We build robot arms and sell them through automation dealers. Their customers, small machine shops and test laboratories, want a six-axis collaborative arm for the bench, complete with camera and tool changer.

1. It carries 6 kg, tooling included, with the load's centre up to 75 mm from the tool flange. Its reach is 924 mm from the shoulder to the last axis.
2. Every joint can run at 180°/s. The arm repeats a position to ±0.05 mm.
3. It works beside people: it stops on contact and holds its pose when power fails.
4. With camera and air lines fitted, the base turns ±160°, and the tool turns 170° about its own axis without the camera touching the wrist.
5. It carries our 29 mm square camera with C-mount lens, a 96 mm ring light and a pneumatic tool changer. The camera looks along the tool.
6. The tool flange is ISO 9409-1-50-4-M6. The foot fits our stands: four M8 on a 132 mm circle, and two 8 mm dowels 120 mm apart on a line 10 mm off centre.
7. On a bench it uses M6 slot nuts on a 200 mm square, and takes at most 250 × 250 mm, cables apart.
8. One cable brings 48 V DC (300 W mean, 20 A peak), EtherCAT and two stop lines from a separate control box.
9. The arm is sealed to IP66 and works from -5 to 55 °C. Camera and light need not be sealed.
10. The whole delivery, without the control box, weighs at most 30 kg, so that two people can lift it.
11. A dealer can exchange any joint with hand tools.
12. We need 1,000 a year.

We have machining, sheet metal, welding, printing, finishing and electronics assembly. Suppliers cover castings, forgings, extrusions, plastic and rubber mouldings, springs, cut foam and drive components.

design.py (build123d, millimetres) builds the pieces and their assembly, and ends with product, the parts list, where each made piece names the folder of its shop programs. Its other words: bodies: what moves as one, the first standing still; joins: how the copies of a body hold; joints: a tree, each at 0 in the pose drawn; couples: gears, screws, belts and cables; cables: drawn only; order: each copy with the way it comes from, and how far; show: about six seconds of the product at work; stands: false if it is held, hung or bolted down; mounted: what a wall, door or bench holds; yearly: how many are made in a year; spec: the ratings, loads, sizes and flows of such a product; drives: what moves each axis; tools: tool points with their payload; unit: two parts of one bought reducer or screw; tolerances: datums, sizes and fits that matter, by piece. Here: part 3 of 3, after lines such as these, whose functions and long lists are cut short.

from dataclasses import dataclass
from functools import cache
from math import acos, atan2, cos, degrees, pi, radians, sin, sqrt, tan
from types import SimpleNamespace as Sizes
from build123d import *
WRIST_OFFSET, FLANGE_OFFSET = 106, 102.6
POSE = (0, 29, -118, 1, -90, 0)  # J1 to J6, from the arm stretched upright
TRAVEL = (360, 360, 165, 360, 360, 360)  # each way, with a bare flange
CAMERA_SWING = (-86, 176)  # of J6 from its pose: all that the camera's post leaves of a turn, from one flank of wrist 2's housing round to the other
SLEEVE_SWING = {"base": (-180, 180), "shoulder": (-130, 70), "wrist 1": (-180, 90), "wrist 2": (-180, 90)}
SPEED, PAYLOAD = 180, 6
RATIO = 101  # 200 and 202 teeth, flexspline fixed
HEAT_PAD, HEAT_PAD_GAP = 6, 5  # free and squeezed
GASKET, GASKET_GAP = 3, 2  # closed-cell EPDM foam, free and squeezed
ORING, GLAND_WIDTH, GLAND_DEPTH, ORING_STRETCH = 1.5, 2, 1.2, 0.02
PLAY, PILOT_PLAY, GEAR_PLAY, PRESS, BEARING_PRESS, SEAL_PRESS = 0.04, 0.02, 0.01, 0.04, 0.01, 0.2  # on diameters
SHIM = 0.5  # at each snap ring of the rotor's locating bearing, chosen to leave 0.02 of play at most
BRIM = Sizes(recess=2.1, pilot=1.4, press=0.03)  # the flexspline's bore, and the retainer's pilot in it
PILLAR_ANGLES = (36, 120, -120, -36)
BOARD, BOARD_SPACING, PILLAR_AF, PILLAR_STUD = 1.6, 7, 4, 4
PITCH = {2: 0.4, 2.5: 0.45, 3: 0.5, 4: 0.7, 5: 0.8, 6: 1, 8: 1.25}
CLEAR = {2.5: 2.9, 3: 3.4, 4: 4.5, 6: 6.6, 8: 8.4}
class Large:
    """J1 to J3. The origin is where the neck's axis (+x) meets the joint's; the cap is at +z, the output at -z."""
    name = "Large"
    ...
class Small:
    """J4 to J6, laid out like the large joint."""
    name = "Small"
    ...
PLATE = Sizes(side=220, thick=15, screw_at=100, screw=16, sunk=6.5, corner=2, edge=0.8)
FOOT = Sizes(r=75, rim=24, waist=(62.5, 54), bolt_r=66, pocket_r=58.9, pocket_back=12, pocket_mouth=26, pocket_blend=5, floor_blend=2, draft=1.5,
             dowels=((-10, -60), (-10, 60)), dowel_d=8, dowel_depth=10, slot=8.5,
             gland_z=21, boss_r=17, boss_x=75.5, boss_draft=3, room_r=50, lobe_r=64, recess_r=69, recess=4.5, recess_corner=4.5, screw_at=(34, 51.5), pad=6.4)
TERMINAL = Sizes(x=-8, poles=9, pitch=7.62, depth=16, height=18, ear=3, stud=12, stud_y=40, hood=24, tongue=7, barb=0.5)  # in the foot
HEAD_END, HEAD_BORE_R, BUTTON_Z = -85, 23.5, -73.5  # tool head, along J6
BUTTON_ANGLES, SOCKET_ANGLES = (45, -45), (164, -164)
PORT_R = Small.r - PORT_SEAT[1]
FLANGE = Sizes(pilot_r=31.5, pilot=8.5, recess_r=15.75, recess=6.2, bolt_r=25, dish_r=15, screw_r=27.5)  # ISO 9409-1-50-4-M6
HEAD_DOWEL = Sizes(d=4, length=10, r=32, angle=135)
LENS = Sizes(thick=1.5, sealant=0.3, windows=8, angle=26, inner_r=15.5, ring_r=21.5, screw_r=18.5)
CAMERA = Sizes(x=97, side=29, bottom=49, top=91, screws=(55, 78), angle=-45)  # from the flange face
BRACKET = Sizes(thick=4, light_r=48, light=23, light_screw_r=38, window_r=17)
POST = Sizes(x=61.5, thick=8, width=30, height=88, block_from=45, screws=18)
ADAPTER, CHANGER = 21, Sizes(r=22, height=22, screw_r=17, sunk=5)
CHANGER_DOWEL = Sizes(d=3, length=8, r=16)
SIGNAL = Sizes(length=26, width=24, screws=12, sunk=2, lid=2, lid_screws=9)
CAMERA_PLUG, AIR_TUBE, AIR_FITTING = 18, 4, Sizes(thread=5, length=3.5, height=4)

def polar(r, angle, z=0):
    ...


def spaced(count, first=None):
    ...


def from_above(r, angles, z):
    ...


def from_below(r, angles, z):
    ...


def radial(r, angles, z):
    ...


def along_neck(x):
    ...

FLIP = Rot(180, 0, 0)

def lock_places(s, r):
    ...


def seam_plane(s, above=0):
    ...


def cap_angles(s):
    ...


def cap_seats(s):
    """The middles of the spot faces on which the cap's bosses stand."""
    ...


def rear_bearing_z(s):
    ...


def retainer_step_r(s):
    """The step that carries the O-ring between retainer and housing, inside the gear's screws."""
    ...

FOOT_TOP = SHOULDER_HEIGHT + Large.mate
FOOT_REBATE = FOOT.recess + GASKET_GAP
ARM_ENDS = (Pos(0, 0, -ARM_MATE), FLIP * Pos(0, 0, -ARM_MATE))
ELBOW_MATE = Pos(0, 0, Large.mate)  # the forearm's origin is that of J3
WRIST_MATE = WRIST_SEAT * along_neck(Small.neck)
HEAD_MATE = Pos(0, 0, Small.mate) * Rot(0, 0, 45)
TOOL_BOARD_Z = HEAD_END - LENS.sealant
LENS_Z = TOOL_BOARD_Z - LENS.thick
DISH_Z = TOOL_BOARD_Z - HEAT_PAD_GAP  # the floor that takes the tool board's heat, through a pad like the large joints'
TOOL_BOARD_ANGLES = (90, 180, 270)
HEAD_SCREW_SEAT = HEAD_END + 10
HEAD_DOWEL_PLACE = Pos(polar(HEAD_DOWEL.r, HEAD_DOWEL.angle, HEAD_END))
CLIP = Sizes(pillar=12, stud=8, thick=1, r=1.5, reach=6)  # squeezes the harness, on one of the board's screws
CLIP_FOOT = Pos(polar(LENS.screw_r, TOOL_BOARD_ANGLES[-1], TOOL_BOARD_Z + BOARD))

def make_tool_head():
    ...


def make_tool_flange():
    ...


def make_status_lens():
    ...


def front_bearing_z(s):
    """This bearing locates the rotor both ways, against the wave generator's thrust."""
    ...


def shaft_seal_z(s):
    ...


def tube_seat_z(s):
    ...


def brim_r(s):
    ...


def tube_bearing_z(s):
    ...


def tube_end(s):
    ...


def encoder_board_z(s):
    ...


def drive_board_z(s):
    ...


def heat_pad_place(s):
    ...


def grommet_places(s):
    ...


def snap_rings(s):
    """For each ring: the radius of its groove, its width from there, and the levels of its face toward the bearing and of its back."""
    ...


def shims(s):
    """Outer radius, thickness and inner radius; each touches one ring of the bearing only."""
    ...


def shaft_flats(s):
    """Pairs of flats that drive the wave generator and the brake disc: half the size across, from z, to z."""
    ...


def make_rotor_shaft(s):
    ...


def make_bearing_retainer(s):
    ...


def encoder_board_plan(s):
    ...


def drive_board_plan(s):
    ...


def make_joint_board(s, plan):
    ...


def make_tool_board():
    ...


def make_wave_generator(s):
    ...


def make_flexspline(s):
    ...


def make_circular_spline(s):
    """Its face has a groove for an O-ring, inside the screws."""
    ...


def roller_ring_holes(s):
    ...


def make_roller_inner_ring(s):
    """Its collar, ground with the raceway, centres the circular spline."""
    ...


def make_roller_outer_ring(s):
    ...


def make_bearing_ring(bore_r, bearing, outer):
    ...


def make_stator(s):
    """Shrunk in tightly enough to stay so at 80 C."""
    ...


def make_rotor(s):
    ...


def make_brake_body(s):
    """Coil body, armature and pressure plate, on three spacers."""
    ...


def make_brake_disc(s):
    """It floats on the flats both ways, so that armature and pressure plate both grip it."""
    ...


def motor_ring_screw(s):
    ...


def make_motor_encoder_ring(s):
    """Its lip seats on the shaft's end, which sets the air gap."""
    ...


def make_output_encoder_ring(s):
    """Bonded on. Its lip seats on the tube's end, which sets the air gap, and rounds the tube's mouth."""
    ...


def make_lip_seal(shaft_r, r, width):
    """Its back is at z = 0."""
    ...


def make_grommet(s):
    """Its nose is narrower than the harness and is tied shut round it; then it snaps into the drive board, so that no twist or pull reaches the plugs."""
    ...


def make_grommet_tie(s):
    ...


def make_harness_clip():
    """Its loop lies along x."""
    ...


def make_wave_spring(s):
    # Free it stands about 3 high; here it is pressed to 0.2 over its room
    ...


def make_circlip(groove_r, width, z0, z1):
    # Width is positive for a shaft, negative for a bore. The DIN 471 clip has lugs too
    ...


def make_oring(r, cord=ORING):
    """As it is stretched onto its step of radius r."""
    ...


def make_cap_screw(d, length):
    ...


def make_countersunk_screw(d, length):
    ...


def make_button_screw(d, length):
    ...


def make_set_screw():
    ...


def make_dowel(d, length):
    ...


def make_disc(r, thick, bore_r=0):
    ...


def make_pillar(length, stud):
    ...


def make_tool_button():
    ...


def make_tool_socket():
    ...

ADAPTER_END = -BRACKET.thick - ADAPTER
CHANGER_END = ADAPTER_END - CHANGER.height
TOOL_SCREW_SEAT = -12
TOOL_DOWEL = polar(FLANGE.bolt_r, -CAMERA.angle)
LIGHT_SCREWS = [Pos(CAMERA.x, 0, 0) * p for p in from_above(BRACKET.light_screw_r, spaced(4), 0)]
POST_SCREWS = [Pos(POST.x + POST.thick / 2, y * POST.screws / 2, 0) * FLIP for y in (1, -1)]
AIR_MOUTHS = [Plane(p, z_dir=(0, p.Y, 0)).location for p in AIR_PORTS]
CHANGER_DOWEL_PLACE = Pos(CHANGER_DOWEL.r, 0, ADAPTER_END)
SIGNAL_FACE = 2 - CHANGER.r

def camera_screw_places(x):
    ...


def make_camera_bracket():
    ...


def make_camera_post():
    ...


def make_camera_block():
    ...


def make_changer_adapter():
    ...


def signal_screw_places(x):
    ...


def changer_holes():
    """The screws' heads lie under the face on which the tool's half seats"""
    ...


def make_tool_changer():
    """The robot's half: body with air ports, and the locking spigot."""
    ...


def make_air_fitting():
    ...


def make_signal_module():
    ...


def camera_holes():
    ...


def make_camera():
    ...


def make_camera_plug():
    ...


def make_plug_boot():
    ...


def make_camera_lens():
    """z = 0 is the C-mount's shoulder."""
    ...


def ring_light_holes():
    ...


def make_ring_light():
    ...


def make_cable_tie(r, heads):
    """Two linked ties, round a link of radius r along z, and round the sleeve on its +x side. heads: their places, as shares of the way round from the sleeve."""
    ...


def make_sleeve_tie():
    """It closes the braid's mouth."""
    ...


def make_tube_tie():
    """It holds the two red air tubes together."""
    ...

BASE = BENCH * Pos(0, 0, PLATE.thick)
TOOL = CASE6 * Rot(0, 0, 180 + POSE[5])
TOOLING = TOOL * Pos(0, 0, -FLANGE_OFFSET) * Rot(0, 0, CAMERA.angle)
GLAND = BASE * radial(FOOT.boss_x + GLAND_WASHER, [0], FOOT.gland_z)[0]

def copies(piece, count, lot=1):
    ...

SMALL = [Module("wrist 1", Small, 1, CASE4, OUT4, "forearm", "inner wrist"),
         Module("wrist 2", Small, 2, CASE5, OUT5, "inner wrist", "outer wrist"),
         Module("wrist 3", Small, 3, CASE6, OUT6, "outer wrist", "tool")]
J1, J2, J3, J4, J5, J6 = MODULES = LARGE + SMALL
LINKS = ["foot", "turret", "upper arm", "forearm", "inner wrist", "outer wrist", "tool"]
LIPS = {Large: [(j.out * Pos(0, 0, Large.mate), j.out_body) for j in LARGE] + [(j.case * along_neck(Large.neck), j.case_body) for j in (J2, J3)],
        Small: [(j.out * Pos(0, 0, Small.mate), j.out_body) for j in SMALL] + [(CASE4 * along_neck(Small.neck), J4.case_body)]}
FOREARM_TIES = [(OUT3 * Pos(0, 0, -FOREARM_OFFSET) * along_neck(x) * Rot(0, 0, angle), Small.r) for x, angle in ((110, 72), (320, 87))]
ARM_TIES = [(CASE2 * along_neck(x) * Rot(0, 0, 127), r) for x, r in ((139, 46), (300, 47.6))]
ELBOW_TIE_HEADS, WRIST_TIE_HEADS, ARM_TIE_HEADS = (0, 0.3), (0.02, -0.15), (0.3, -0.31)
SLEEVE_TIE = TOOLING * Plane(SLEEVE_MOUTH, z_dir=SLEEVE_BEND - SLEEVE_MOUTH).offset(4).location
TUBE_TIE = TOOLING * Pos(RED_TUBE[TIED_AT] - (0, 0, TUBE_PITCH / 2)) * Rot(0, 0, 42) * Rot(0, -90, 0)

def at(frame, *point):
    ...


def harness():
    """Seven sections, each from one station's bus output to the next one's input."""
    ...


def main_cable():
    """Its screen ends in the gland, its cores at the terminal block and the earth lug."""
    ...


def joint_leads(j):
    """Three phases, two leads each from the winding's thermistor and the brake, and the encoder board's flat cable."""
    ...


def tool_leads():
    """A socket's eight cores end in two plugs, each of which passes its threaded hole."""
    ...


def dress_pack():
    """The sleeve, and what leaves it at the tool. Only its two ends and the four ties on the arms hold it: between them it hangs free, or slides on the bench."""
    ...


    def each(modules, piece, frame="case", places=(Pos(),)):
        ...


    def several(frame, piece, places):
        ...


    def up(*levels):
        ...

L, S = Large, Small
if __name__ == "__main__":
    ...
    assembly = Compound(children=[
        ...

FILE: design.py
        *each(SMALL, make_oring(S.gear_oring.r, S.gear_oring.cord), "out", up(S.gear.front + S.gear_oring.depth / 2)),  # Small gear O-ring
        *each(SMALL, make_circular_spline(S), "out"),  # Small circular spline
        *each(SMALL, make_flexspline(S)),  # Small flexspline
        *each(SMALL, make_wave_generator(S), "rotor"),  # Small wave generator
        *each(SMALL, make_circlip(*snap_rings(S)["nose"]), "rotor"),  # Small shaft circlip
        *each(SMALL, make_roller_inner_ring(S), "out"),  # Small output bearing inner ring
        *each(SMALL, make_roller_outer_ring(S)),  # Small output bearing outer ring
        *each(SMALL, make_cap_screw(S.gear_screw.d, S.gear_screw.length), "case", from_below(S.gear_screw.r, spaced(S.gear_screw.count, S.gear_screw.first), S.gear.ring + 1)),  # Small gear screw, thread lock
        *each(SMALL, make_bearing_retainer(S)),  # Small bearing retainer
        *each(SMALL, make_oring(retainer_step_r(S)), "case", up(S.retainer_z + GLAND_DEPTH / 2)),  # Small retainer O-ring
        *each(SMALL, make_lip_seal(S.shaft.r, S.shaft_seal.r, S.shaft_seal.width), "case", [Pos(0, 0, shaft_seal_z(S) + S.shaft_seal.width) * FLIP]),  # Small shaft seal
        *each(SMALL, make_bearing_ring(S.shaft.r, S.bearing, False), "rotor", up(front_bearing_z(S), rear_bearing_z(S))),  # Small rotor bearing inner ring
        *each(SMALL, make_bearing_ring(S.shaft.r, S.bearing, True), "case", up(front_bearing_z(S), rear_bearing_z(S))),  # Small rotor bearing outer ring
        *each(SMALL, make_wave_spring(S), "case", up(rear_bearing_z(S) + S.bearing.width - 0.1)),  # Small wave spring
        *each(SMALL, make_rotor_shaft(S), "rotor"),  # Small rotor shaft
        *each(SMALL, make_rotor(S), "rotor"),  # Small rotor
        *each(SMALL, make_stator(S)),  # Small stator
        *each(SMALL, make_brake_body(S)),  # Small brake body
        *each(SMALL, make_brake_disc(S), "rotor"),  # Small brake disc
        *each(SMALL, make_cap_screw(S.brake.screw, S.brake.screw_length), "case", from_above(S.brake.screw_r, spaced(3, 0), S.web_z + S.brake.height)),  # Small brake screw, thread lock
        *each(SMALL, make_bearing_ring(S.tube.r, S.tube_bearing, False), "out", up(tube_bearing_z(S))),  # Small tube bearing inner ring
        *each(SMALL, make_bearing_ring(S.tube.r, S.tube_bearing, True), "rotor", up(tube_bearing_z(S))),  # Small tube bearing outer ring
        *each(SMALL, make_circlip(*snap_rings(S)["tail"]), "rotor"),  # Small tail snap ring
        *each(SMALL, make_circlip(*snap_rings(S)["shaft"]), "rotor"),  # Small shaft snap ring
        *each(SMALL, make_circlip(*snap_rings(S)["retainer"]), "case"),  # Small retainer snap ring
        *each(SMALL, make_disc(*shims(S)["shaft"]), "rotor", up(front_bearing_z(S) - SHIM)),  # Small shaft shim
        *each(SMALL, make_disc(*shims(S)["retainer"]), "case", up(front_bearing_z(S) - SHIM)),  # Small retainer shim
        *each(SMALL, make_motor_encoder_ring(S), "rotor"),  # Small motor encoder ring
        *each(SMALL, make_output_encoder_ring(S), "out"),  # Small output encoder ring
        *each(SMALL, make_set_screw(), "rotor", [motor_ring_screw(S)]),  # Small set screw, thread lock
        *each(SMALL, make_pillar(S.pillar, PILLAR_STUD), "case", from_above(S.pillar_r, PILLAR_ANGLES, S.web_z)),  # Small pillar
        *each(SMALL, make_joint_board(S, encoder_board_plan(S)), "case", up(encoder_board_z(S))),  # Small encoder board
        *each(SMALL, make_pillar(BOARD_SPACING, PILLAR_STUD + 1), "case", from_above(S.pillar_r, PILLAR_ANGLES, encoder_board_z(S) + BOARD)),  # Small spacer
        *each(SMALL, make_joint_board(S, drive_board_plan(S)), "case", up(drive_board_z(S))),  # Small drive board
        *each(SMALL, make_cap_screw(2.5, 6), "case", from_above(S.pillar_r, PILLAR_ANGLES, drive_board_z(S) + BOARD)),  # Small board screw
        *each(SMALL, make_grommet(S), "case", grommet_places(S)),  # Small grommet
        *each(SMALL, make_grommet_tie(S), "case", grommet_places(S)),  # Small grommet tie
        *each(SMALL, make_disc(S.heat_pad.r, HEAT_PAD), "case", [heat_pad_place(S)]),  # Small heat pad
        TOOL * make_tool_head(),  # Tool head-1
        TOOL * make_tool_flange(),  # Tool flange-1
        TOOL * HEAD_DOWEL_PLACE * Pos(0, 0, -HEAD_DOWEL.length / 2) * make_dowel(HEAD_DOWEL.d, HEAD_DOWEL.length),  # Head dowel-1
        *several(TOOL, make_cap_screw(3, 16), from_above(FLANGE.screw_r, spaced(4, 0), HEAD_SCREW_SEAT)),  # Head screw, thread lock
        TOOL * Pos(0, 0, LENS_Z) * make_status_lens(),  # Status lens-1
        TOOL * Pos(0, 0, DISH_Z) * make_disc(L.heat_pad.r, HEAT_PAD),  # Tool heat pad-1
        TOOL * Pos(0, 0, TOOL_BOARD_Z) * make_tool_board(),  # Tool board-1
        *several(TOOL, make_cap_screw(2.5, 8), from_above(LENS.screw_r, TOOL_BOARD_ANGLES[:2], TOOL_BOARD_Z + BOARD)),  # Tool board screw
        TOOL * CLIP_FOOT * make_pillar(CLIP.pillar, CLIP.stud),  # Clip pillar-1
        TOOL * CLIP_FOOT * Pos(0, 0, CLIP.pillar) * make_harness_clip(),  # Harness clip-1
        TOOL * CLIP_FOOT * Pos(0, 0, CLIP.pillar + CLIP.thick) * make_cap_screw(2.5, 5),  # Clip screw-1
        *several(TOOL, make_tool_button(), radial(PORT_R, BUTTON_ANGLES, BUTTON_Z)),  # Tool button
        *several(TOOL, make_tool_socket(), radial(PORT_R, SOCKET_ANGLES, BUTTON_Z)),  # Tool socket
        TOOLING * make_camera_bracket(),  # Camera bracket-1
        TOOLING * make_camera_post(),  # Camera post-1
        *several(TOOLING * Pos(0, 0, 0.2 - BRACKET.thick), make_countersunk_screw(4, 12), POST_SCREWS),  # Post screw, thread lock
        TOOLING * make_camera_block(),  # Camera block-1
        TOOLING * make_camera(),  # Camera-1
        *several(TOOLING, make_button_screw(3, 25), camera_screw_places(POST.x)),  # Camera screw, thread lock
        TOOLING * Pos(CAMERA.x - 8, 0, CAMERA.top) * make_camera_plug(),  # Camera plug-1
        TOOLING * Pos(CAMERA.x - 8, 0, CAMERA.top + CAMERA_PLUG) * make_plug_boot(),  # Plug boot-1
        TOOLING * Pos(CAMERA.x, 0, CAMERA.bottom - 14) * make_camera_lens(),  # Camera lens-1
        TOOLING * make_ring_light(),  # Ring light-1
        *several(TOOLING, make_cap_screw(3, 10), LIGHT_SCREWS),  # Light screw, thread lock
        TOOLING * make_changer_adapter(),  # Changer adapter-1
        TOOLING * Pos(TOOL_DOWEL - (0, 0, 11)) * make_dowel(6, 16),  # Tool dowel-1
        *several(TOOLING, make_cap_screw(6, 20), from_below(FLANGE.bolt_r, spaced(4, 0), TOOL_SCREW_SEAT)),  # Tool screw, thread lock
        TOOLING * CHANGER_DOWEL_PLACE * Pos(0, 0, -CHANGER_DOWEL.length / 2) * make_dowel(CHANGER_DOWEL.d, CHANGER_DOWEL.length),  # Changer dowel-1
        TOOLING * make_tool_changer(),  # Tool changer-1
        *several(TOOLING, make_air_fitting(), AIR_MOUTHS),  # Air fitting
        TOOLING * make_signal_module(),  # Signal module-1
        *several(TOOLING, make_cap_screw(3, 30), signal_screw_places(SIGNAL_FACE - SIGNAL.length + SIGNAL.sunk)),  # Module screw
        *several(TOOLING, make_cap_screw(4, 25), from_below(CHANGER.screw_r, spaced(4), CHANGER_END + CHANGER.sunk)),  # Changer screw, thread lock
        FOREARM_TIES[0][0] * make_cable_tie(Small.r, ELBOW_TIE_HEADS),  # Elbow tie-1
        FOREARM_TIES[1][0] * make_cable_tie(Small.r, WRIST_TIE_HEADS),  # Wrist tie-1
        ARM_TIES[0][0] * make_cable_tie(ARM_TIES[0][1], ARM_TIE_HEADS),  # Lower tie-1
        ARM_TIES[1][0] * make_cable_tie(ARM_TIES[1][1], ARM_TIE_HEADS),  # Upper tie-1
        SLEEVE_TIE * make_sleeve_tie(),  # Sleeve tie-1
        TUBE_TIE * make_tube_tie(),  # Tube tie-1
    ])


# ---------------------------------------------------------------- the product
SILVER, GREEN = "#c4c5c9 paint", "#8fce3a rubber"
UP, DOWN = (0, 0, 1), (0, 0, -1)


def way(frame, direction=UP):
    return [round(v, 6) for v in at(frame, direction) - frame.position]


def thread(place, d, depth, pitch=None, male=False):
    return {"male": male, "d": d, "pitch": pitch or PITCH[d], "from": list(place.position), "to": list(at(place, 0, 0, -depth))}


def threads(groups):
    return [thread(p, h.d, h.depth, h.pitch) for h in groups.values() if h.kind == "tap" for p in h.places]


def made(name, material, finish):
    return {name: {"folder": name.lower().replace(" ", "_"), "material": material, "finish": finish}}


def bought(what, material, finish=None, grams=None, **more):
    return {"bought": what, "material": material, "finish": finish or material, **({"grams": grams} if grams else {}), **more}


def standard(norm, d, length, finish="blackened steel"):
    return {"bought": f"{norm} {'M' * (norm != 'ISO2338')}{d}x{length}", "finish": finish}


def pillar(length, stud):
    return bought(f"hexagon standoff M2.5 x {length}, male and female", "brass", threads=[thread(Pos(), 2.5, stud, male=True), thread(Pos(0, 0, length), 2.5, 5.5)])


def oring(r):
    return {"bought": f"ORING {round(2 * r * (1 - ORING_STRETCH))}x{ORING}"}


def lip_seal(shaft_r, seal):
    return bought(f"rotary lip seal {2 * shaft_r:g} x {2 * seal.r:g} x {seal.width}", "rubber NBR", "black rubber")


def gap_pad(s):
    return bought(f"soft thermal gap pad {2 * s.heat_pad.r:g} x {HEAT_PAD}, 6 W/m K, one side adhesive", "silicone", "grey rubber")


def encoder_ring(scale, **more):
    return bought(f"magnetic nonius encoder ring {2 * scale.outer_r:g} on hub, {scale.pairs} pole pairs, for {scale.chip}", "aluminium", "dark grey paint", **more)


def joint_pieces(s):
    g, n = s.grams, s.name
    gear = f"strain wave reducer, hat type, size {s.gear.size}, ratio 100, high torque, as a unit aligned with its crossed roller bearing"
    motor = f"frameless servo motor {2 * s.motor.r:g} x {s.motor.back - s.motor.front}, 48 V, {s.motor.torque} N m lasting, {s.motor.constant} N m/A, with thermistor"
    brake = f"spring-applied brake 24 V, {s.brake.torque} N m"
    ball = f"ball bearing {s.bearing.name}-2Z/C3, {2 * s.shaft.r} x {2 * s.bearing.r:g} x {s.bearing.width}"
    thin = f"ball bearing {s.tube_bearing.name}-2RS/C3, {2 * s.tube.r:g} x {2 * s.tube_bearing.r:g} x {s.tube_bearing.width}"

    units = {
        "short cap screw": standard("ISO4762", s.cap_screw.d, s.cap_screw.short, "stainless steel"),
        "long cap screw": standard("ISO4762", s.cap_screw.d, s.cap_screw.long, "stainless steel"),
        "lock screw, thread lock": standard("ISO10642", s.lock.d, s.lock.length),
        "output screw, thread lock": standard("ISO4762", s.output_screw.d, s.output_screw.length),
        "gear screw, thread lock": standard("ISO4762", s.gear_screw.d, s.gear_screw.length),
        "brake screw, thread lock": standard("ISO4762", s.brake.screw, s.brake.screw_length),
        "board screw": standard("ISO4762", 2.5, 6, "stainless steel"),
        "set screw, thread lock": standard("ISO4026", 2.5, 3),
        "dowel": standard("ISO2338", s.dowel.d, s.dowel.length, "steel"),
        "sealing washer": bought(f"captive bonded sealing washer M{s.cap_screw.d}, NBR in a stainless ring", "rubber NBR", "black rubber"),
        "O-ring": oring(s.spigot_r - GLAND_WIDTH),
        "retainer O-ring": oring(retainer_step_r(s)),
        "gear O-ring": {"bought": f"ORING {2 * s.gear_oring.r:g}x{s.gear_oring.cord}"},
        "output seal": lip_seal(s.land_r, s.seal),
        "shaft seal": lip_seal(s.shaft.r, s.shaft_seal),
        "tip seal": lip_seal(s.shaft.tip_r, s.tip_seal),
        **{f"{name} shim": bought(f"shim ring {2 * inner:.1f} x {2 * outer:.1f}, chosen from {thick - 0.2:g} to {thick + 0.3:g} thick in steps of 0.02", "steel")
           for name, (outer, thick, inner) in shims(s).items()},
        "circular spline": bought(gear, "ductile iron", "steel", g.ring),
        "flexspline": bought(gear, "steel", grams=g.flexspline),
        "wave generator": bought(gear, "steel", grams=g.cam),
        "shaft circlip": bought(f"circlip DIN 471 {2 * s.shaft.nose_r:g} x {s.shaft.clip}", "spring steel", "blackened steel", flexible=True),
        **{f"{name} snap ring": bought(f"snap ring {kind} {2 * r:g}, a circlip without lugs", "spring steel", "blackened steel", flexible=True)
           for name, kind, r in (("shaft", "SW", s.shaft.r), ("retainer", "SB", s.bearing.r), ("tail", "SB", s.tube_bearing.r))},
        "output bearing inner ring": bought(gear, "steel", grams=g.inner, threads=threads(roller_ring_holes(s))),
        "output bearing outer ring": bought(gear, "steel", grams=g.outer),
        "rotor bearing inner ring": bought(ball, "steel"),
        "rotor bearing outer ring": bought(ball, "steel"),
        "tube bearing inner ring": bought(thin, "steel"),
        "tube bearing outer ring": bought(thin, "steel"),
        "wave spring": bought(f"wave washer for bearing {s.bearing.name}", "spring steel", "blackened steel", flexible=True),
        "cable bush": bought(f"slit cable grommet for a hole of {2 * s.tube.bore_r}", "rubber NBR", "black rubber"),
        "grommet": bought(f"slit strain relief grommet for a hole of {2 * s.grommet.r:g}, bore {2 * s.grommet.grip_r:g}", "rubber NBR", "black rubber"),
        "grommet tie": bought("cable tie 1.8 x 71", "PA6", "white plastic", flexible=True),
        "heat pad": gap_pad(s),
        "stator": bought(motor, "steel", "copper", g.stator),
        "rotor": bought(motor, "steel", "nickel", g.rotor),
        "brake body": bought(brake, "steel", "zinc steel", g.brake),
        "brake disc": bought(brake, "steel", "blackened steel", g.disc),
        "motor encoder ring": encoder_ring(s.motor_scale, threads=[thread(motor_ring_screw(s), 2.5, 3)]),
        "output encoder ring": encoder_ring(s.output_scale),
        "pillar": pillar(s.pillar, PILLAR_STUD),
        "spacer": pillar(BOARD_SPACING, PILLAR_STUD + 1)}
    return {**made(f"{n} housing", "aluminium A356", SILVER), **made(f"{n} cap", "aluminium A380", SILVER), **made(f"{n} cap gasket", "foam", "black rubber"),
            **made(f"{n} band", "silicone", GREEN), **made(f"{n} output flange", "aluminium 7075-T6", "aluminium"),
            **made(f"{n} output tube", "stainless steel 304", "stainless steel"), **made(f"{n} rotor shaft", "alloy steel 42CrMo4", "steel"),
            **made(f"{n} bearing retainer", "aluminium 6061-T6", "aluminium"), **made(f"{n} encoder board", "FR4", "green plastic"),
            **made(f"{n} drive board", "FR4", "green plastic"), **{f"{n} {name}": unit for name, unit in units.items()}}


def fitted(j):
    """The copies of one module: on its housing, on its output, on its rotor."""
    s = j.size
    case = ["housing", "cap", "cap gasket", "output seal", "flexspline", "output bearing outer ring", "bearing retainer", "retainer snap ring", "shaft seal",
            "retainer shim", "retainer O-ring", "wave spring", "stator", "brake body", "encoder board", "drive board", "heat pad"]
    sets = {"short cap screw": 2, "long cap screw": len(s.cap_screw.far), "gear screw, thread lock": s.gear_screw.count, "rotor bearing outer ring": 2,
            "brake screw, thread lock": 3, "pillar": 4, "spacer": 4, "board screw": 4, "grommet": 2, "grommet tie": 2, "sealing washer": len(cap_angles(s))}
    out = ["output flange", "output tube", "cable bush", "circular spline", "output bearing inner ring", "tube bearing inner ring", "output encoder ring", "tip seal", "gear O-ring"]
    rotor = ["rotor shaft", "rotor", "wave generator", "shaft circlip", "brake disc", "tube bearing outer ring", "shaft snap ring", "tail snap ring",
             "shaft shim", "motor encoder ring", "set screw, thread lock"]
    return [(j.case_body, [*map(j.one, case), *(c for piece, count in sets.items() for c in j.all(piece, count))]),
            (j.out_body, [*map(j.one, out), *j.all("output screw, thread lock", s.output_screw.count)]),
            (j.rotor_body, [*map(j.one, rotor), *j.all("rotor bearing inner ring", 2)])]


def bodies():
    found = {link: [] for link in LINKS}
    for body, names in (entry for j in MODULES for entry in fitted(j)):
        found.setdefault(body, []).extend(names)
    for s, places in LIPS.items():
        for k, (_, body) in enumerate(places, 1):
            found[body] += [f"{s.name} {piece}-{k}" for piece in ("band", "dowel", "O-ring")] + copies(f"{s.name} lock screw, thread lock", s.lock.count, k)
    found["foot"][:0] = ["Bench plate-1", "Foot-1"]
    found["upper arm"] += ["Upper arm-1", "Lower tie-1", "Upper tie-1"]
    found["forearm"] += ["Forearm-1", "Elbow tie-1", "Wrist tie-1"]
    tool = {"Head screw, thread lock": 4, "Tool board screw": 2, "Tool button": 2, "Tool socket": 2, "Post screw, thread lock": 2, "Camera screw, thread lock": 2,
            "Light screw, thread lock": 4, "Tool screw, thread lock": 4, "Module screw": 2, "Changer screw, thread lock": 4, "Air fitting": 3}
    single = ["Tool head", "Tool flange", "Head dowel", "Status lens", "Tool heat pad", "Tool board", "Clip pillar", "Harness clip", "Clip screw", "Camera bracket", "Camera post", "Camera block",
              "Camera", "Camera plug", "Plug boot", "Camera lens", "Ring light", "Changer adapter", "Tool dowel", "Changer dowel", "Tool changer", "Signal module", "Sleeve tie", "Tube tie"]
    found["tool"] += [f"{piece}-1" for piece in single] + [c for piece, count in tool.items() for c in copies(piece, count)]
    return found


def module_joins(j):
    pairs = [("stator", "housing", "press"), ("rotor", "rotor shaft", "glue"), ("output tube", "output flange", "press"), ("output seal", "housing", "press"),
             ("shaft seal", "bearing retainer", "press"), ("tube bearing inner ring", "output tube", "press"), ("cable bush", "output tube", "press"),
             ("bearing retainer", "flexspline", "press"), ("wave generator", "rotor shaft", "press"), ("tip seal", "output flange", "press"), ("heat pad", "drive board", "glue"),
             # Retaining compound; on the wave generator it fills the play of the flats, so that the drive has no lost motion
             ("wave generator", "rotor shaft", "glue"), ("output encoder ring", "output tube", "glue"),
             # Flange sealant on the gear's two faces, round each screw; the screws carry the load, and the gear's maker seals the faces inside the unit
             ("bearing retainer", "flexspline", "glue"), ("output flange", "circular spline", "glue")]
    twins = [("rotor bearing inner ring", "rotor shaft", "press"), ("grommet", "drive board", "snap")]
    ties = [[tie, grommet, "tie"] for tie, grommet in zip(j.all("grommet tie", 2), j.all("grommet", 2))]
    return [[j.one(a), j.one(b), how] for a, b, how in pairs] + [[c, j.one(b), how] for a, b, how in twins for c in j.all(a, 2)] + ties


def module_joints(j, k):
    # Each range is the controller's. Wrist 3 has no stop of its own and turns twice round with a bare flange, but the camera's post stands 24 above
    # the underside of wrist 2's housing and cannot pass it in any pose. Below -50 and above 140, camera and ring light can meet wrist 1
    # at some angles of wrist 2, which the controller's collision model forbids. Whole turns are for the arm without the sleeve, which would wind up
    axis, travel = {"at": list(j.case.position), "axis": way(j.case)}, [-TRAVEL[k] - POSE[k], TRAVEL[k] - POSE[k]]
    ranges = {"range": list(CAMERA_SWING), "bare_flange_range": travel} if j is J6 else {"range": travel}
    if j.name in SLEEVE_SWING:
        ranges["range_with_sleeve"] = list(SLEEVE_SWING[j.name])
    return [{"name": j.name, "type": "hinge", "on": LINKS[k], "moves": LINKS[k + 1], **axis, **ranges},
            {"name": j.rotor_body, "type": "hinge", "on": j.case_body, "moves": j.rotor_body, **axis}]


def put(names, frame=None, direction=UP, travel=60):
    names = [names] if isinstance(names, str) else names
    return {"put": names} if frame is None else {"put": names, "from": way(frame, direction), "travel": travel}


def group(name, *steps):
    return {"group": name, "steps": list(steps)}


def module_order(j):
    """A module is built on the bench: first from the output end, then from behind. Shaft, retainer and gear go in as one cartridge;
    the gear's screws are tightened crosswise while the rotor is turned, and the wave generator's run-out is then gauged: 0.02 at most."""
    s, one, n = j.size, j.one, j.name
    front_bearing, rear_bearing = map(list, zip(j.all("rotor bearing inner ring", 2), j.all("rotor bearing outer ring", 2)))

    def front(names):
        return put(names, j.case, DOWN, 160)

    def rear(names):
        return put(names, j.case, UP, 100)

    return group(
        n, put(one("housing")), front(one("stator")), front(one("wave spring")),
        group(f"{n} cartridge", put(one("rotor shaft")), rear(one("rotor")), rear(rear_bearing),
              group(f"{n} retainer", put(one("bearing retainer")), front(front_bearing), front(one("retainer shim")), front(one("retainer snap ring")), rear(one("retainer O-ring"))),
              front(f"@{n} retainer"), front(one("shaft shim")), front(one("shaft snap ring")), front(one("shaft seal")),
              front([*map(one, ("flexspline", "output bearing outer ring", "output bearing inner ring", "circular spline"))]),
              front(one("wave generator")), front(one("shaft circlip"))),
        front(f"@{n} cartridge"), front(j.all("gear screw, thread lock", s.gear_screw.count)), front(one("gear O-ring")), front(one("output seal")),
        group(f"{n} output", put(one("output flange")), rear(one("tip seal")), put(one("output tube"), j.case, UP, 30)),
        front(f"@{n} output"), front(j.all("output screw, thread lock", s.output_screw.count)),
        front(one("O-ring")), rear([one("tube bearing inner ring"), one("tube bearing outer ring")]), rear(one("tail snap ring")),
        rear([one("brake body"), one("brake disc")]), rear(j.all("brake screw, thread lock", 3)),
        rear(one("motor encoder ring")), put(one("set screw, thread lock"), j.rotor, (1, 0, 0), 8), rear(one("output encoder ring")),
        rear(j.all("pillar", 4)), rear(one("encoder board")), rear(j.all("spacer", 4)), rear(one("drive board")), rear(j.all("board screw", 4)),
        front(one("cable bush")))  # round the harness section, which is first drawn through the tube with its plugs on


def mate(s, k, piece, direction):
    """Puts a piece or group to lip k, and drives the screws round it."""
    frame = LIPS[s][k - 1][0]
    screws = zip(copies(f"{s.name} lock screw, thread lock", s.lock.count, k), lock_places(s, s.lip_r))
    return [put(piece, frame, direction, 40), *(put(name, frame * place, UP, 15) for name, place in screws)]


def onto_lip(s, k, piece, direction=UP):
    return put(f"{s.name} {piece}-{k}", LIPS[s][k - 1][0], direction, 20)


def with_dowel(j, k):
    return group(j.name, *module_order(j)["steps"], onto_lip(j.size, k, "dowel"))


def closing(j):
    """Each grommet is tied to the harness before it snaps into the board; then the cap goes on."""
    steps, count = [], len(cap_angles(j.size))
    for grommet, tie in zip(j.all("grommet", 2), j.all("grommet tie", 2)):
        steps += [group(f"tied {grommet}", put(grommet), {"put": [tie], "in_place": "tied"}), put(f"@tied {grommet}", j.case)]
    screws = [*j.all("short cap screw", 2), *j.all("long cap screw", count - 2)]
    return steps + [put(names, j.case) for names in (j.one("heat pad"), j.one("cap gasket"), j.one("cap"), j.all("sealing washer", count), screws)]


def order():
    ports = zip(copies("Tool button", 2) + copies("Tool socket", 2), radial(Small.r, BUTTON_ANGLES + SOCKET_ANGLES, BUTTON_Z))
    return [
        put("Bench plate-1"), put(copies("Bench screw", 4), BASE), put(copies("Foot dowel", 2), BASE),
        group("closed foot", put("Foot-1"), put("Gland washer-1", GLAND), put("Cable gland-1", GLAND), onto_lip(Large, 1, "dowel"),
              put("Earth lug-1", BASE, DOWN), put("Earth screw-1", BASE, DOWN), put("Foot gasket-1", BASE, DOWN),
              group("cover", put("Foot cover-1"), put(copies("Terminal stud", 2), BASE, DOWN), put("Terminal block-1", BASE), put(copies("Terminal nut", 2), BASE)),
              put("@cover", BASE, DOWN), put(copies("Cover screw", 8), BASE, DOWN)),
        put("@closed foot", BASE), put(copies("Foot bolt", 4), BASE, UP, 110), {"put": ["Terminal plug-1"], "path": [[-8, 0, 0], [0, 0, 20], [32, 0, 0], [0, 0, 90]]},
        module_order(J1), *mate(Large, 1, "@base", UP),
        onto_lip(Large, 2, "dowel"), module_order(J2), *mate(Large, 2, "@shoulder", UP), onto_lip(Large, 4, "dowel"),
        group("sealed upper arm", put("Upper arm-1"), onto_lip(Large, 4, "O-ring", DOWN), onto_lip(Large, 5, "O-ring", DOWN)), *mate(Large, 4, "@sealed upper arm", UP),
        with_dowel(J3, 5), *mate(Large, 5, "@elbow", DOWN),
        group("sealed forearm", put("Forearm-1"), onto_lip(Large, 3, "dowel"), onto_lip(Small, 4, "O-ring", DOWN)), *mate(Large, 3, "@sealed forearm", DOWN),
        with_dowel(J4, 4), *mate(Small, 4, "@wrist 1", DOWN), with_dowel(J5, 1), *mate(Small, 1, "@wrist 2", DOWN), with_dowel(J6, 2), *mate(Small, 2, "@wrist 3", DOWN),
        group("head", put("Tool flange-1"), put("Status lens-1", TOOL), put("Tool heat pad-1", TOOL), put("Tool board-1", TOOL), put(copies("Tool board screw", 2), TOOL),
              *(put(f"{piece}-1", TOOL) for piece in ("Clip pillar", "Harness clip", "Clip screw", "Head dowel", "Tool head")),
              put(copies("Head screw, thread lock", 4), TOOL), *(put(name, TOOL * place, UP, 25) for name, place in ports), onto_lip(Small, 3, "dowel")),
        *mate(Small, 3, "@head", DOWN),
        *(step for j in MODULES for step in closing(j)),
        # The bands are closed rings: each is stretched over its link before the next goes on, and slid over the screws now
        *({"put": copies(f"{s.name} band", len(LIPS[s])), "in_place": "opened"} for s in LIPS),
        group("tooling", put("Camera bracket-1"), put("Camera post-1", TOOLING), put(copies("Post screw, thread lock", 2), TOOLING, DOWN), put("Ring light-1", TOOLING, DOWN),
              put(copies("Light screw, thread lock", 4), TOOLING), put("Camera block-1", TOOLING, (1, 0, 0)),
              group("eye", put(["Camera-1", "Camera plug-1", "Plug boot-1"]), put("Camera lens-1", TOOLING, DOWN)),
              {"put": ["@eye"], "path": [way(TOOLING, (0, 0, 8)), way(TOOLING, (70, 0, 0))]},
              put(copies("Camera screw, thread lock", 2), TOOLING, (-1, 0, 0)), put("Changer adapter-1", TOOLING, DOWN), put("Tool dowel-1", TOOLING),
              put("Changer dowel-1", TOOLING, DOWN)),
        put("@tooling", TOOLING, DOWN, 130), put(copies("Tool screw, thread lock", 4), TOOLING, DOWN),
        put("Tool changer-1", TOOLING, DOWN), put(copies("Changer screw, thread lock", 4), TOOLING, DOWN),
        put("Signal module-1", TOOLING, (-1, 0, 0)), put(copies("Module screw", 2), TOOLING, (-1, 0, 0)),
        *(put(name, TOOLING * mouth, UP, 15) for name, mouth in zip(copies("Air fitting", 3), AIR_MOUTHS)),
        {"put": ["Elbow tie-1", "Wrist tie-1", "Lower tie-1", "Upper tie-1", "Sleeve tie-1", "Tube tie-1"], "in_place": "tied"}]


def fit(point, size, **more):
    return {"at": list(point), "size": size, **more}


def level(point, within):
    return {"at": list(point), "place": within}


def lip_fit(s, frame):
    return fit(at(frame, s.spigot_r, 0, 1), "H7")


def spigot_fit(s, frame):
    return fit(at(frame, s.spigot_r - PLAY / 2, 0, 1), "js7")


def groove_wall(s, name):
    """The wall on which a snap ring bears."""
    r, width, _, back = snap_rings(s)[name]
    return level((0, r + 0.1 * width, back), 0.05)

def joint_tolerances(s):
    """Datum and features of each piece. The fits centre wave generator and gear on each other; the levels hold the encoders' air gap and the seals' squeeze."""
    g, t = s.gear, s.shaft
    true, bored, fine_bored, ground = ({"position": zone} for zone in (0.025, 0.02, 0.012, 0.01))
    gear_seat, register = (0, g.r, g.back - 5), (0, brim_r(s) + BRIM.press / 2, g.back - 0.5)
    journal, pilot = (0, t.r + BEARING_PRESS / 2, front_bearing_z(s) + 2), (0, g.ring_r + PILOT_PLAY / 2, g.front + 1)
    stem, shoulder = (0, s.tube.r + PRESS / 2, tube_seat_z(s) - 3), front_bearing_z(s) + s.bearing.width
    seam, roof = (at(seam_plane(s, above).location, 0, s.r - 1.5, 0) for above in (0, GASKET_GAP))
    feet = [p + (0, CLEAR[s.cap_screw.d] / 2 + 0.35, 0) for p in cap_seats(s)]
    pieces = {
        "housing": (gear_seat, fit(gear_seat, "H7" if s is Large else "H6"), fit((0, s.motor.r, s.motor.front), "H6", **true), fit((0, s.bearing.r, rear_bearing_z(s) + 2), "H6", **bored),
                    fit((0, s.seal.r, s.end + 2), "H8"), lip_fit(s, along_neck(s.neck)), level((0, g.r - 2, s.retainer_z), 0.03), level((0, s.brake.r - 2, s.web_z), 0.05),
                    level((0, retainer_step_r(s) + 1, s.retainer_z + GLAND_DEPTH), 0.03), *(level(p, 0.05) for p in (seam, *feet))),
        "cap": (roof, *(level(p, 0.1) for p in feet)),
        "bearing retainer": (register, fit(register, "js6"), fit((0, s.bearing.r, shoulder - 2), "JS6", **fine_bored), fit((0, s.shaft_seal.r, shaft_seal_z(s) + 2), "H8"),
                             level((0, s.bearing.r - 0.6, shoulder), 0.03), level((0, g.r - 2, g.back), 0.03), level((0, g.r - 2, s.retainer_z), 0.03), groove_wall(s, "retainer")),
        "rotor shaft": (journal, fit(journal, "js5"), fit((0, t.r + BEARING_PRESS / 2, rear_bearing_z(s) + 2), "js5", **ground),
                        fit((0, t.nose_r + BEARING_PRESS / 2, g.hub - 3), "js5", **ground), fit((0, t.tip_r, g.front - 1), "h9", ra=0.4),
                        fit((0, t.r - PLAY / 2, t.end - 3), "h7"), fit((0, s.motor.rotor_r - PLAY, s.motor.back - 3), "h8"), fit((0, s.tube_bearing.r, tube_bearing_z(s) + 2), "H6"),
                        *(level((half, 0, (z0 + z1) / 2), 0.03) for half, z0, z1 in shaft_flats(s)),
                        level((0, t.r + 0.5, shoulder), 0.03), level((0, t.r - 1.2, t.end), 0.05), *(groove_wall(s, name) for name in ("nose", "shaft", "tail")),
                        level((0, t.nose_r + 0.5, g.hub), 0.05), level((0, t.bore_r + 0.5, tube_bearing_z(s)), 0.05)),
        "output flange": (pilot, fit(pilot, "JS7"), fit((0, s.tube.r, tube_seat_z(s) - 3), "H7", **true), spigot_fit(s, Pos(0, 0, s.mate)), fit((0, s.land_r, s.end + 2), "h9", ra=0.8),
                          fit((0, s.tip_seal.r, g.front - 2), "H8", **true), level((0, g.cup_r, g.front), 0.03), level((0, s.tube.r - 0.35, s.hub_z + 1.5), 0.03)),
        "output tube": (stem, fit(stem, "js6"), fit((0, s.tube.r + BEARING_PRESS / 2, 0), "js5"), level((0, (s.tube.r + s.tube.bore_r) / 2, tube_end(s)), 0.05))}
    return {f"{s.name} {piece}": entry for piece, entry in pieces.items()}


def tolerances():
    recess = (0, FLANGE.recess_r, 3 - FLANGE_OFFSET)
    dated = {**joint_tolerances(Large), **joint_tolerances(Small),
             # ISO 9409-1-50-4-M6
             "Tool flange": (recess, fit(recess, "H7"), fit((0, FLANGE.pilot_r, 3 - FLANGE_OFFSET), "h7", position=0.025), fit((FLANGE.bolt_r, 3, 3 - FLANGE_OFFSET), "H7", position=0.05),
                             fit((0, HEAD_BORE_R - PLAY / 2, HEAD_END + 1), "js7"))}
    gasket_levels = [level(polar(FOOT.lobe_r - 4, 36, FOOT.recess), 0.05), level(polar(FOOT.lobe_r + 2, 0, FOOT_REBATE), 0.05)]
    plain = {"Foot": [lip_fit(Large, Pos(0, 0, FOOT_TOP)), *gasket_levels], "Upper arm": [spigot_fit(Large, end) for end in ARM_ENDS],
             "Forearm": [lip_fit(Large, ELBOW_MATE), spigot_fit(Small, WRIST_MATE)], "Tool head": [lip_fit(Small, HEAD_MATE), fit((0, HEAD_BORE_R, HEAD_END + 1), "H7")],
             "Changer adapter": [fit((0, FLANGE.recess_r - PLAY / 2, 0), "js7"), fit((0, 10, ADAPTER_END + 2), "H7")]}
    return {**{piece: {"general": "ISO 2768-mK", "datums": [list(datum)], "features": features} for piece, (datum, *features) in dated.items()},
            **{piece: {"general": "ISO 2768-mK", "features": features} for piece, features in plain.items()}}


LIP_OWNERS = {Large: ["Foot-1", J1.one("housing"), "Forearm-1", J2.one("housing"), J3.one("housing")],
              Small: [J5.one("housing"), J6.one("housing"), "Tool head-1", J4.one("housing")]}
PORT_THREAD = [thread(Pos(), 8, 10, 1, male=True)]

product = {
    "name": "Six-axis collaborative robot arm",
    "yearly": 1000,
    "pieces": {
        **made("Bench plate", "aluminium 6061-T6", "aluminium"), **made("Foot", "aluminium A356", SILVER),
        **made("Foot cover", "aluminium 5052-H32", "aluminium"), **made("Foot gasket", "foam", "black rubber"),
        **made("Upper arm", "aluminium A356", SILVER), **made("Forearm", "aluminium A356", SILVER),
        **joint_pieces(Large), **joint_pieces(Small),
        **made("Tool head", "aluminium 6061-T6", "aluminium"), **made("Tool flange", "aluminium 6061-T6", "aluminium"),
        **made("Status lens", "PC", "clear"), **made("Tool board", "FR4", "green plastic"),
        **made("Camera bracket", "aluminium 6061-T6", "aluminium"), **made("Camera post", "aluminium 6061-T6", "aluminium"),
        **made("Camera block", "aluminium 6061-T6", "aluminium"), **made("Changer adapter", "aluminium 6061-T6", "aluminium"),
        "Bench screw": standard("ISO4762", 6, PLATE.screw, "stainless steel"),
        "Foot dowel": standard("ISO2338", FOOT.dowel_d, 16, "steel"),
        "Foot bolt": standard("ISO4762", 8, 35),
        "Cover screw": standard("ISO7380", 3, 8, "stainless steel"),
        "Head screw, thread lock": standard("ISO4762", 3, 16),
        "Tool board screw": standard("ISO4762", 2.5, 8, "stainless steel"),
        "Post screw, thread lock": standard("ISO10642", 4, 12),
        "Camera screw, thread lock": standard("ISO7380", 3, 25, "stainless steel"),
        "Light screw, thread lock": standard("ISO4762", 3, 10, "stainless steel"),
        "Tool screw, thread lock": standard("ISO4762", 6, 20, "stainless steel"),
        "Changer screw, thread lock": standard("ISO4762", 4, 25, "stainless steel"),
        "Tool dowel": standard("ISO2338", 6, 16, "steel"),
        "Head dowel": standard("ISO2338", HEAD_DOWEL.d, HEAD_DOWEL.length, "steel"),
        "Changer dowel": standard("ISO2338", CHANGER_DOWEL.d, CHANGER_DOWEL.length, "steel"),
        "Module screw": standard("ISO4762", 3, 30, "stainless steel"),
        "Clip screw": standard("ISO4762", 2.5, 5, "stainless steel"),
        "Tool heat pad": gap_pad(Large),
        "Clip pillar": pillar(CLIP.pillar, CLIP.stud),
        "Harness clip": bought("P-clip for a cable of 3.2", "PA6", "white plastic"),
        "Terminal stud": {"bought": f"STUD M3x{TERMINAL.stud}", "finish": "stainless steel"},
        "Terminal nut": {"bought": "ISO10511 M3", "finish": "stainless steel"},
        **{f"Terminal {half}": bought(f"pluggable terminal block, {TERMINAL.poles} poles, 32 A, with keyed and latched plug in a cable hood", "PA6", "green plastic", 35) for half in ("block", "plug")},
        "Earth screw": standard("ISO7380", 4, 8, "stainless steel"),
        "Earth lug": bought("toothed ring terminal M4, 2.5 mm2", "copper", "tin"),
        "Gland washer": bought("sealing washer for a cable gland M20", "PA6", "white plastic"),
        "Cable gland": bought("EMC cable gland M20 x 1.5, IP68, nickel-plated brass", "brass", "chrome", threads=[thread(Pos(), 20, 8, 1.5, male=True)]),
        "Tool button": bought("sealed push button M8 x 1, 24 V", "stainless steel", grams=5, threads=PORT_THREAD),
        "Tool socket": bought("M8 panel socket, 8 poles, 30 V 1.5 A, IP67", "brass", "black plastic", 6, threads=PORT_THREAD),
        "Camera": bought("industrial camera 29 x 29 x 42 with plugs, 12 V 3 W", "aluminium", "black paint", 80,
                         threads=[*threads(camera_holes()), thread(Pos(CAMERA.x, 0, CAMERA.bottom - 14) * FLIP, 25.4, 6, 0.794)]),
        "Camera plug": bought("industrial camera 29 x 29 x 42 with plugs, 12 V 3 W", "brass", "nickel", 10),
        "Plug boot": bought("industrial camera 29 x 29 x 42 with plugs, 12 V 3 W", "rubber", "black rubber"),
        "Camera lens": bought("C-mount lens 12 mm", "aluminium", "black paint", 60, threads=[thread(Pos(0, 0, 4), 25.4, 4, 0.794, male=True)]),
        "Ring light": bought("LED ring light 96, 24 V 4 W", "aluminium", "black paint", 160, threads=threads(ring_light_holes())),
        "Tool changer": bought("pneumatic tool changer, robot half", "aluminium", "#9a7d4e paint", 110, threads=threads(changer_holes())),
        "Air fitting": bought(f"push-in fitting M{AIR_FITTING.thread} for a tube of {AIR_TUBE}, with seal", "brass", "black plastic",
                              threads=[thread(Pos(), AIR_FITTING.thread, AIR_FITTING.length, male=True)]),
        "Signal module": bought("signal module for a tool changer", "PA6", "black plastic", 18),
        "Tube tie": bought("cable tie 2.5 x 100", "PA6", "black plastic", flexible=True),
        "Sleeve tie": bought("cable tie 3.6 x 100", "PA6", "black plastic", flexible=True),
        **{name: bought("two linked cable ties 3.6 x 200", "PA6", "black plastic", flexible=True) for name in ("Elbow tie", "Wrist tie", "Lower tie", "Upper tie")}},
    "bodies": bodies(),
    "joins": [*(join for j in MODULES for join in module_joins(j)),
              *([f"{s.name} dowel-{k}", owner, "press"] for s, owners in LIP_OWNERS.items() for k, owner in enumerate(owners, 1)),
              *([pin, "Bench plate-1", "press"] for pin in copies("Foot dowel", 2)), ["Tool dowel-1", "Changer adapter-1", "press"],
              ["Terminal plug-1", "Terminal block-1", "snap"], ["Head dowel-1", "Tool flange-1", "press"], ["Changer dowel-1", "Changer adapter-1", "press"], *([stud, "Foot cover-1", "press"] for stud in copies("Terminal stud", 2)),
              ["Tool heat pad-1", "Tool flange-1", "glue"],
              # This glue is a clear sealant, in the lens's windows and the seam between head and flange; screws carry the load
              ["Status lens-1", "Tool flange-1", "glue"], ["Tool head-1", "Tool flange-1", "glue"],
              ["Elbow tie-1", "Forearm-1", "tie"], ["Wrist tie-1", "Forearm-1", "tie"], ["Lower tie-1", "Upper arm-1", "tie"], ["Upper tie-1", "Upper arm-1", "tie"]],
    "joints": [joint for k, j in enumerate(MODULES) for joint in module_joints(j, k)],
    # The rotor turns the way of the output; at base and shoulder it is the housing that moves
    "couples": [{"follows": j.rotor_body, "drive": j.name, "ratio": -RATIO if j in (J1, J2) else RATIO,
                 "between": [j.one("wave generator"), j.one("flexspline" if j in (J1, J2) else "circular spline")], "unit": True} for j in MODULES],
    # The gears set the limits, not the motors: rated is a gear's highest mean torque, peak its highest in starting and stopping
    "drives": [{"joint": j.name, "by": [j.one("stator"), j.one("rotor")], "rated": j.size.rated, "peak": j.size.peak, "speed": SPEED, "brake": True} for j in MODULES],
    # The tooling's own mass counts toward the payload. Its centre may lie 85 from the flange; at 150 the wrists bear 4.7 kg
    "tools": [{"on": "Tool flange-1", "at": list(TOOLING.position), "payload_kg": PAYLOAD}],
    # Rails: 48 V, 8 A mean and 20 A peak, from the control box, which holds its 20 A fuse and the chopper that burns braking energy above 51 V;
    #   through the main cable to the terminal block in the foot, then board to board in the red and black cores: AWG 16 on XT30 plugs
    #   (15 A, 30 A peak) up to J3, then two AWG 20 and two 6.5 A contacts a pole, and two AWG 26 and two 1 A contacts a pole to the tool.
    #   Each thinner stretch has a fuse at its source: 10 A on the board of J3, 2 A on that of J6. The wrists' and the tool's boards have the same at their inlets.
    #   Standby 48 V, from the control box's buffer battery by a 1 A fuse and the stop relay's break contact, in the violet core; it is live only while
    #   the main rail is off. By a diode on each drive board it feeds logic (0.3 A in all) and one brake at a time (0.4 A mean), never a bridge.
    #   5 V 0.6 A from a converter on each drive board, for its encoder board (by the flat cable) and for its chips' 3.3 V regulator.
    #   24 V 2 A and 3.3 V from converters on the tool board, for buttons, status light, and the two tool sockets of 1 A, each behind a switch that limits at 1.2 A.
    # Earth: the main cable's green-yellow core, on its own screw in the foot.
    # Motors: J1 to J3 (0.14 N m/A: 13 A lasting, 19 A peak, 36 V induced at full speed; MR30 plugs) and J4 to J6 (0.12 N m/A: 2 A, 5 A, 31 V),
    #   each on the bridge of its own drive board, by three phase leads. Thermistors in the winding (two grey leads to the encoder board)
    #   and on the bridge make the drive cut its current back, so that no housing passes 80 C.
    # Brakes: each between a high-side and a low-side switch of its drive board, pulsed to 24 V, by two orange leads;
    #   they close without power, and as soon as the drive's controller stops pulsing.
    # Encoders: both rings of a joint are read by its encoder board. Buttons and tool sockets: grey leads to the tool board.
    # Bus and stop: the green pairs carry EtherCAT, the yellow one two stop lines at 48 V. Each line by itself shuts every bridge and drops every brake.
    #   The stop button on the control box has the drives halt the arm and close the brakes; its relay opens both lines and cuts the 48 V after 0.5 s.
    #   The hold-to-run release button beside it puts the battery on the lines, reversed: after a stop or a power cut a chosen brake opens
    #   on the standby rail, with all bridges dead, so that the arm can be moved by hand; its drive closes it again above 10 degrees a second.
    # Camera, ring light and tool changer are fed from the bench, through the sleeve.
    "cables": [*main_cable(), *harness(), *(lead for j in MODULES for lead in joint_leads(j)), *tool_leads(), *dress_pack()],
    "order": order(),
    "show": [{"move": {"base": 35, "shoulder": -40, "elbow": 5, "wrist 1": -35, "wrist 3": 30}, "seconds": 1.3},
             {"move": {"base": 0, "shoulder": -15, "elbow": -25, "wrist 1": -40, "wrist 3": 0}, "seconds": 1},
             {"move": {"base": -40, "shoulder": -25, "elbow": 140, "wrist 1": 30, "wrist 2": 60, "wrist 3": 60}, "seconds": 2},
             {"move": {"base": 0, "shoulder": 0, "elbow": 0, "wrist 1": 0, "wrist 2": 0, "wrist 3": 0}, "seconds": 1.8}],
    "tolerances": tolerances(),
    "stands": False,
    "mounted": ["Bench plate-1", *copies("Bench screw", 4)],
    # The sealing class is the arm's; camera and ring light are not sealed
    "spec": {"grams": 24000, "volts": 48, "watts": 300, "ip": 66, "celsius": [-5, 55], "mates": [["Tool flange-1", "PCD 50"], ["Foot-1", "PCD 132"]]},
}
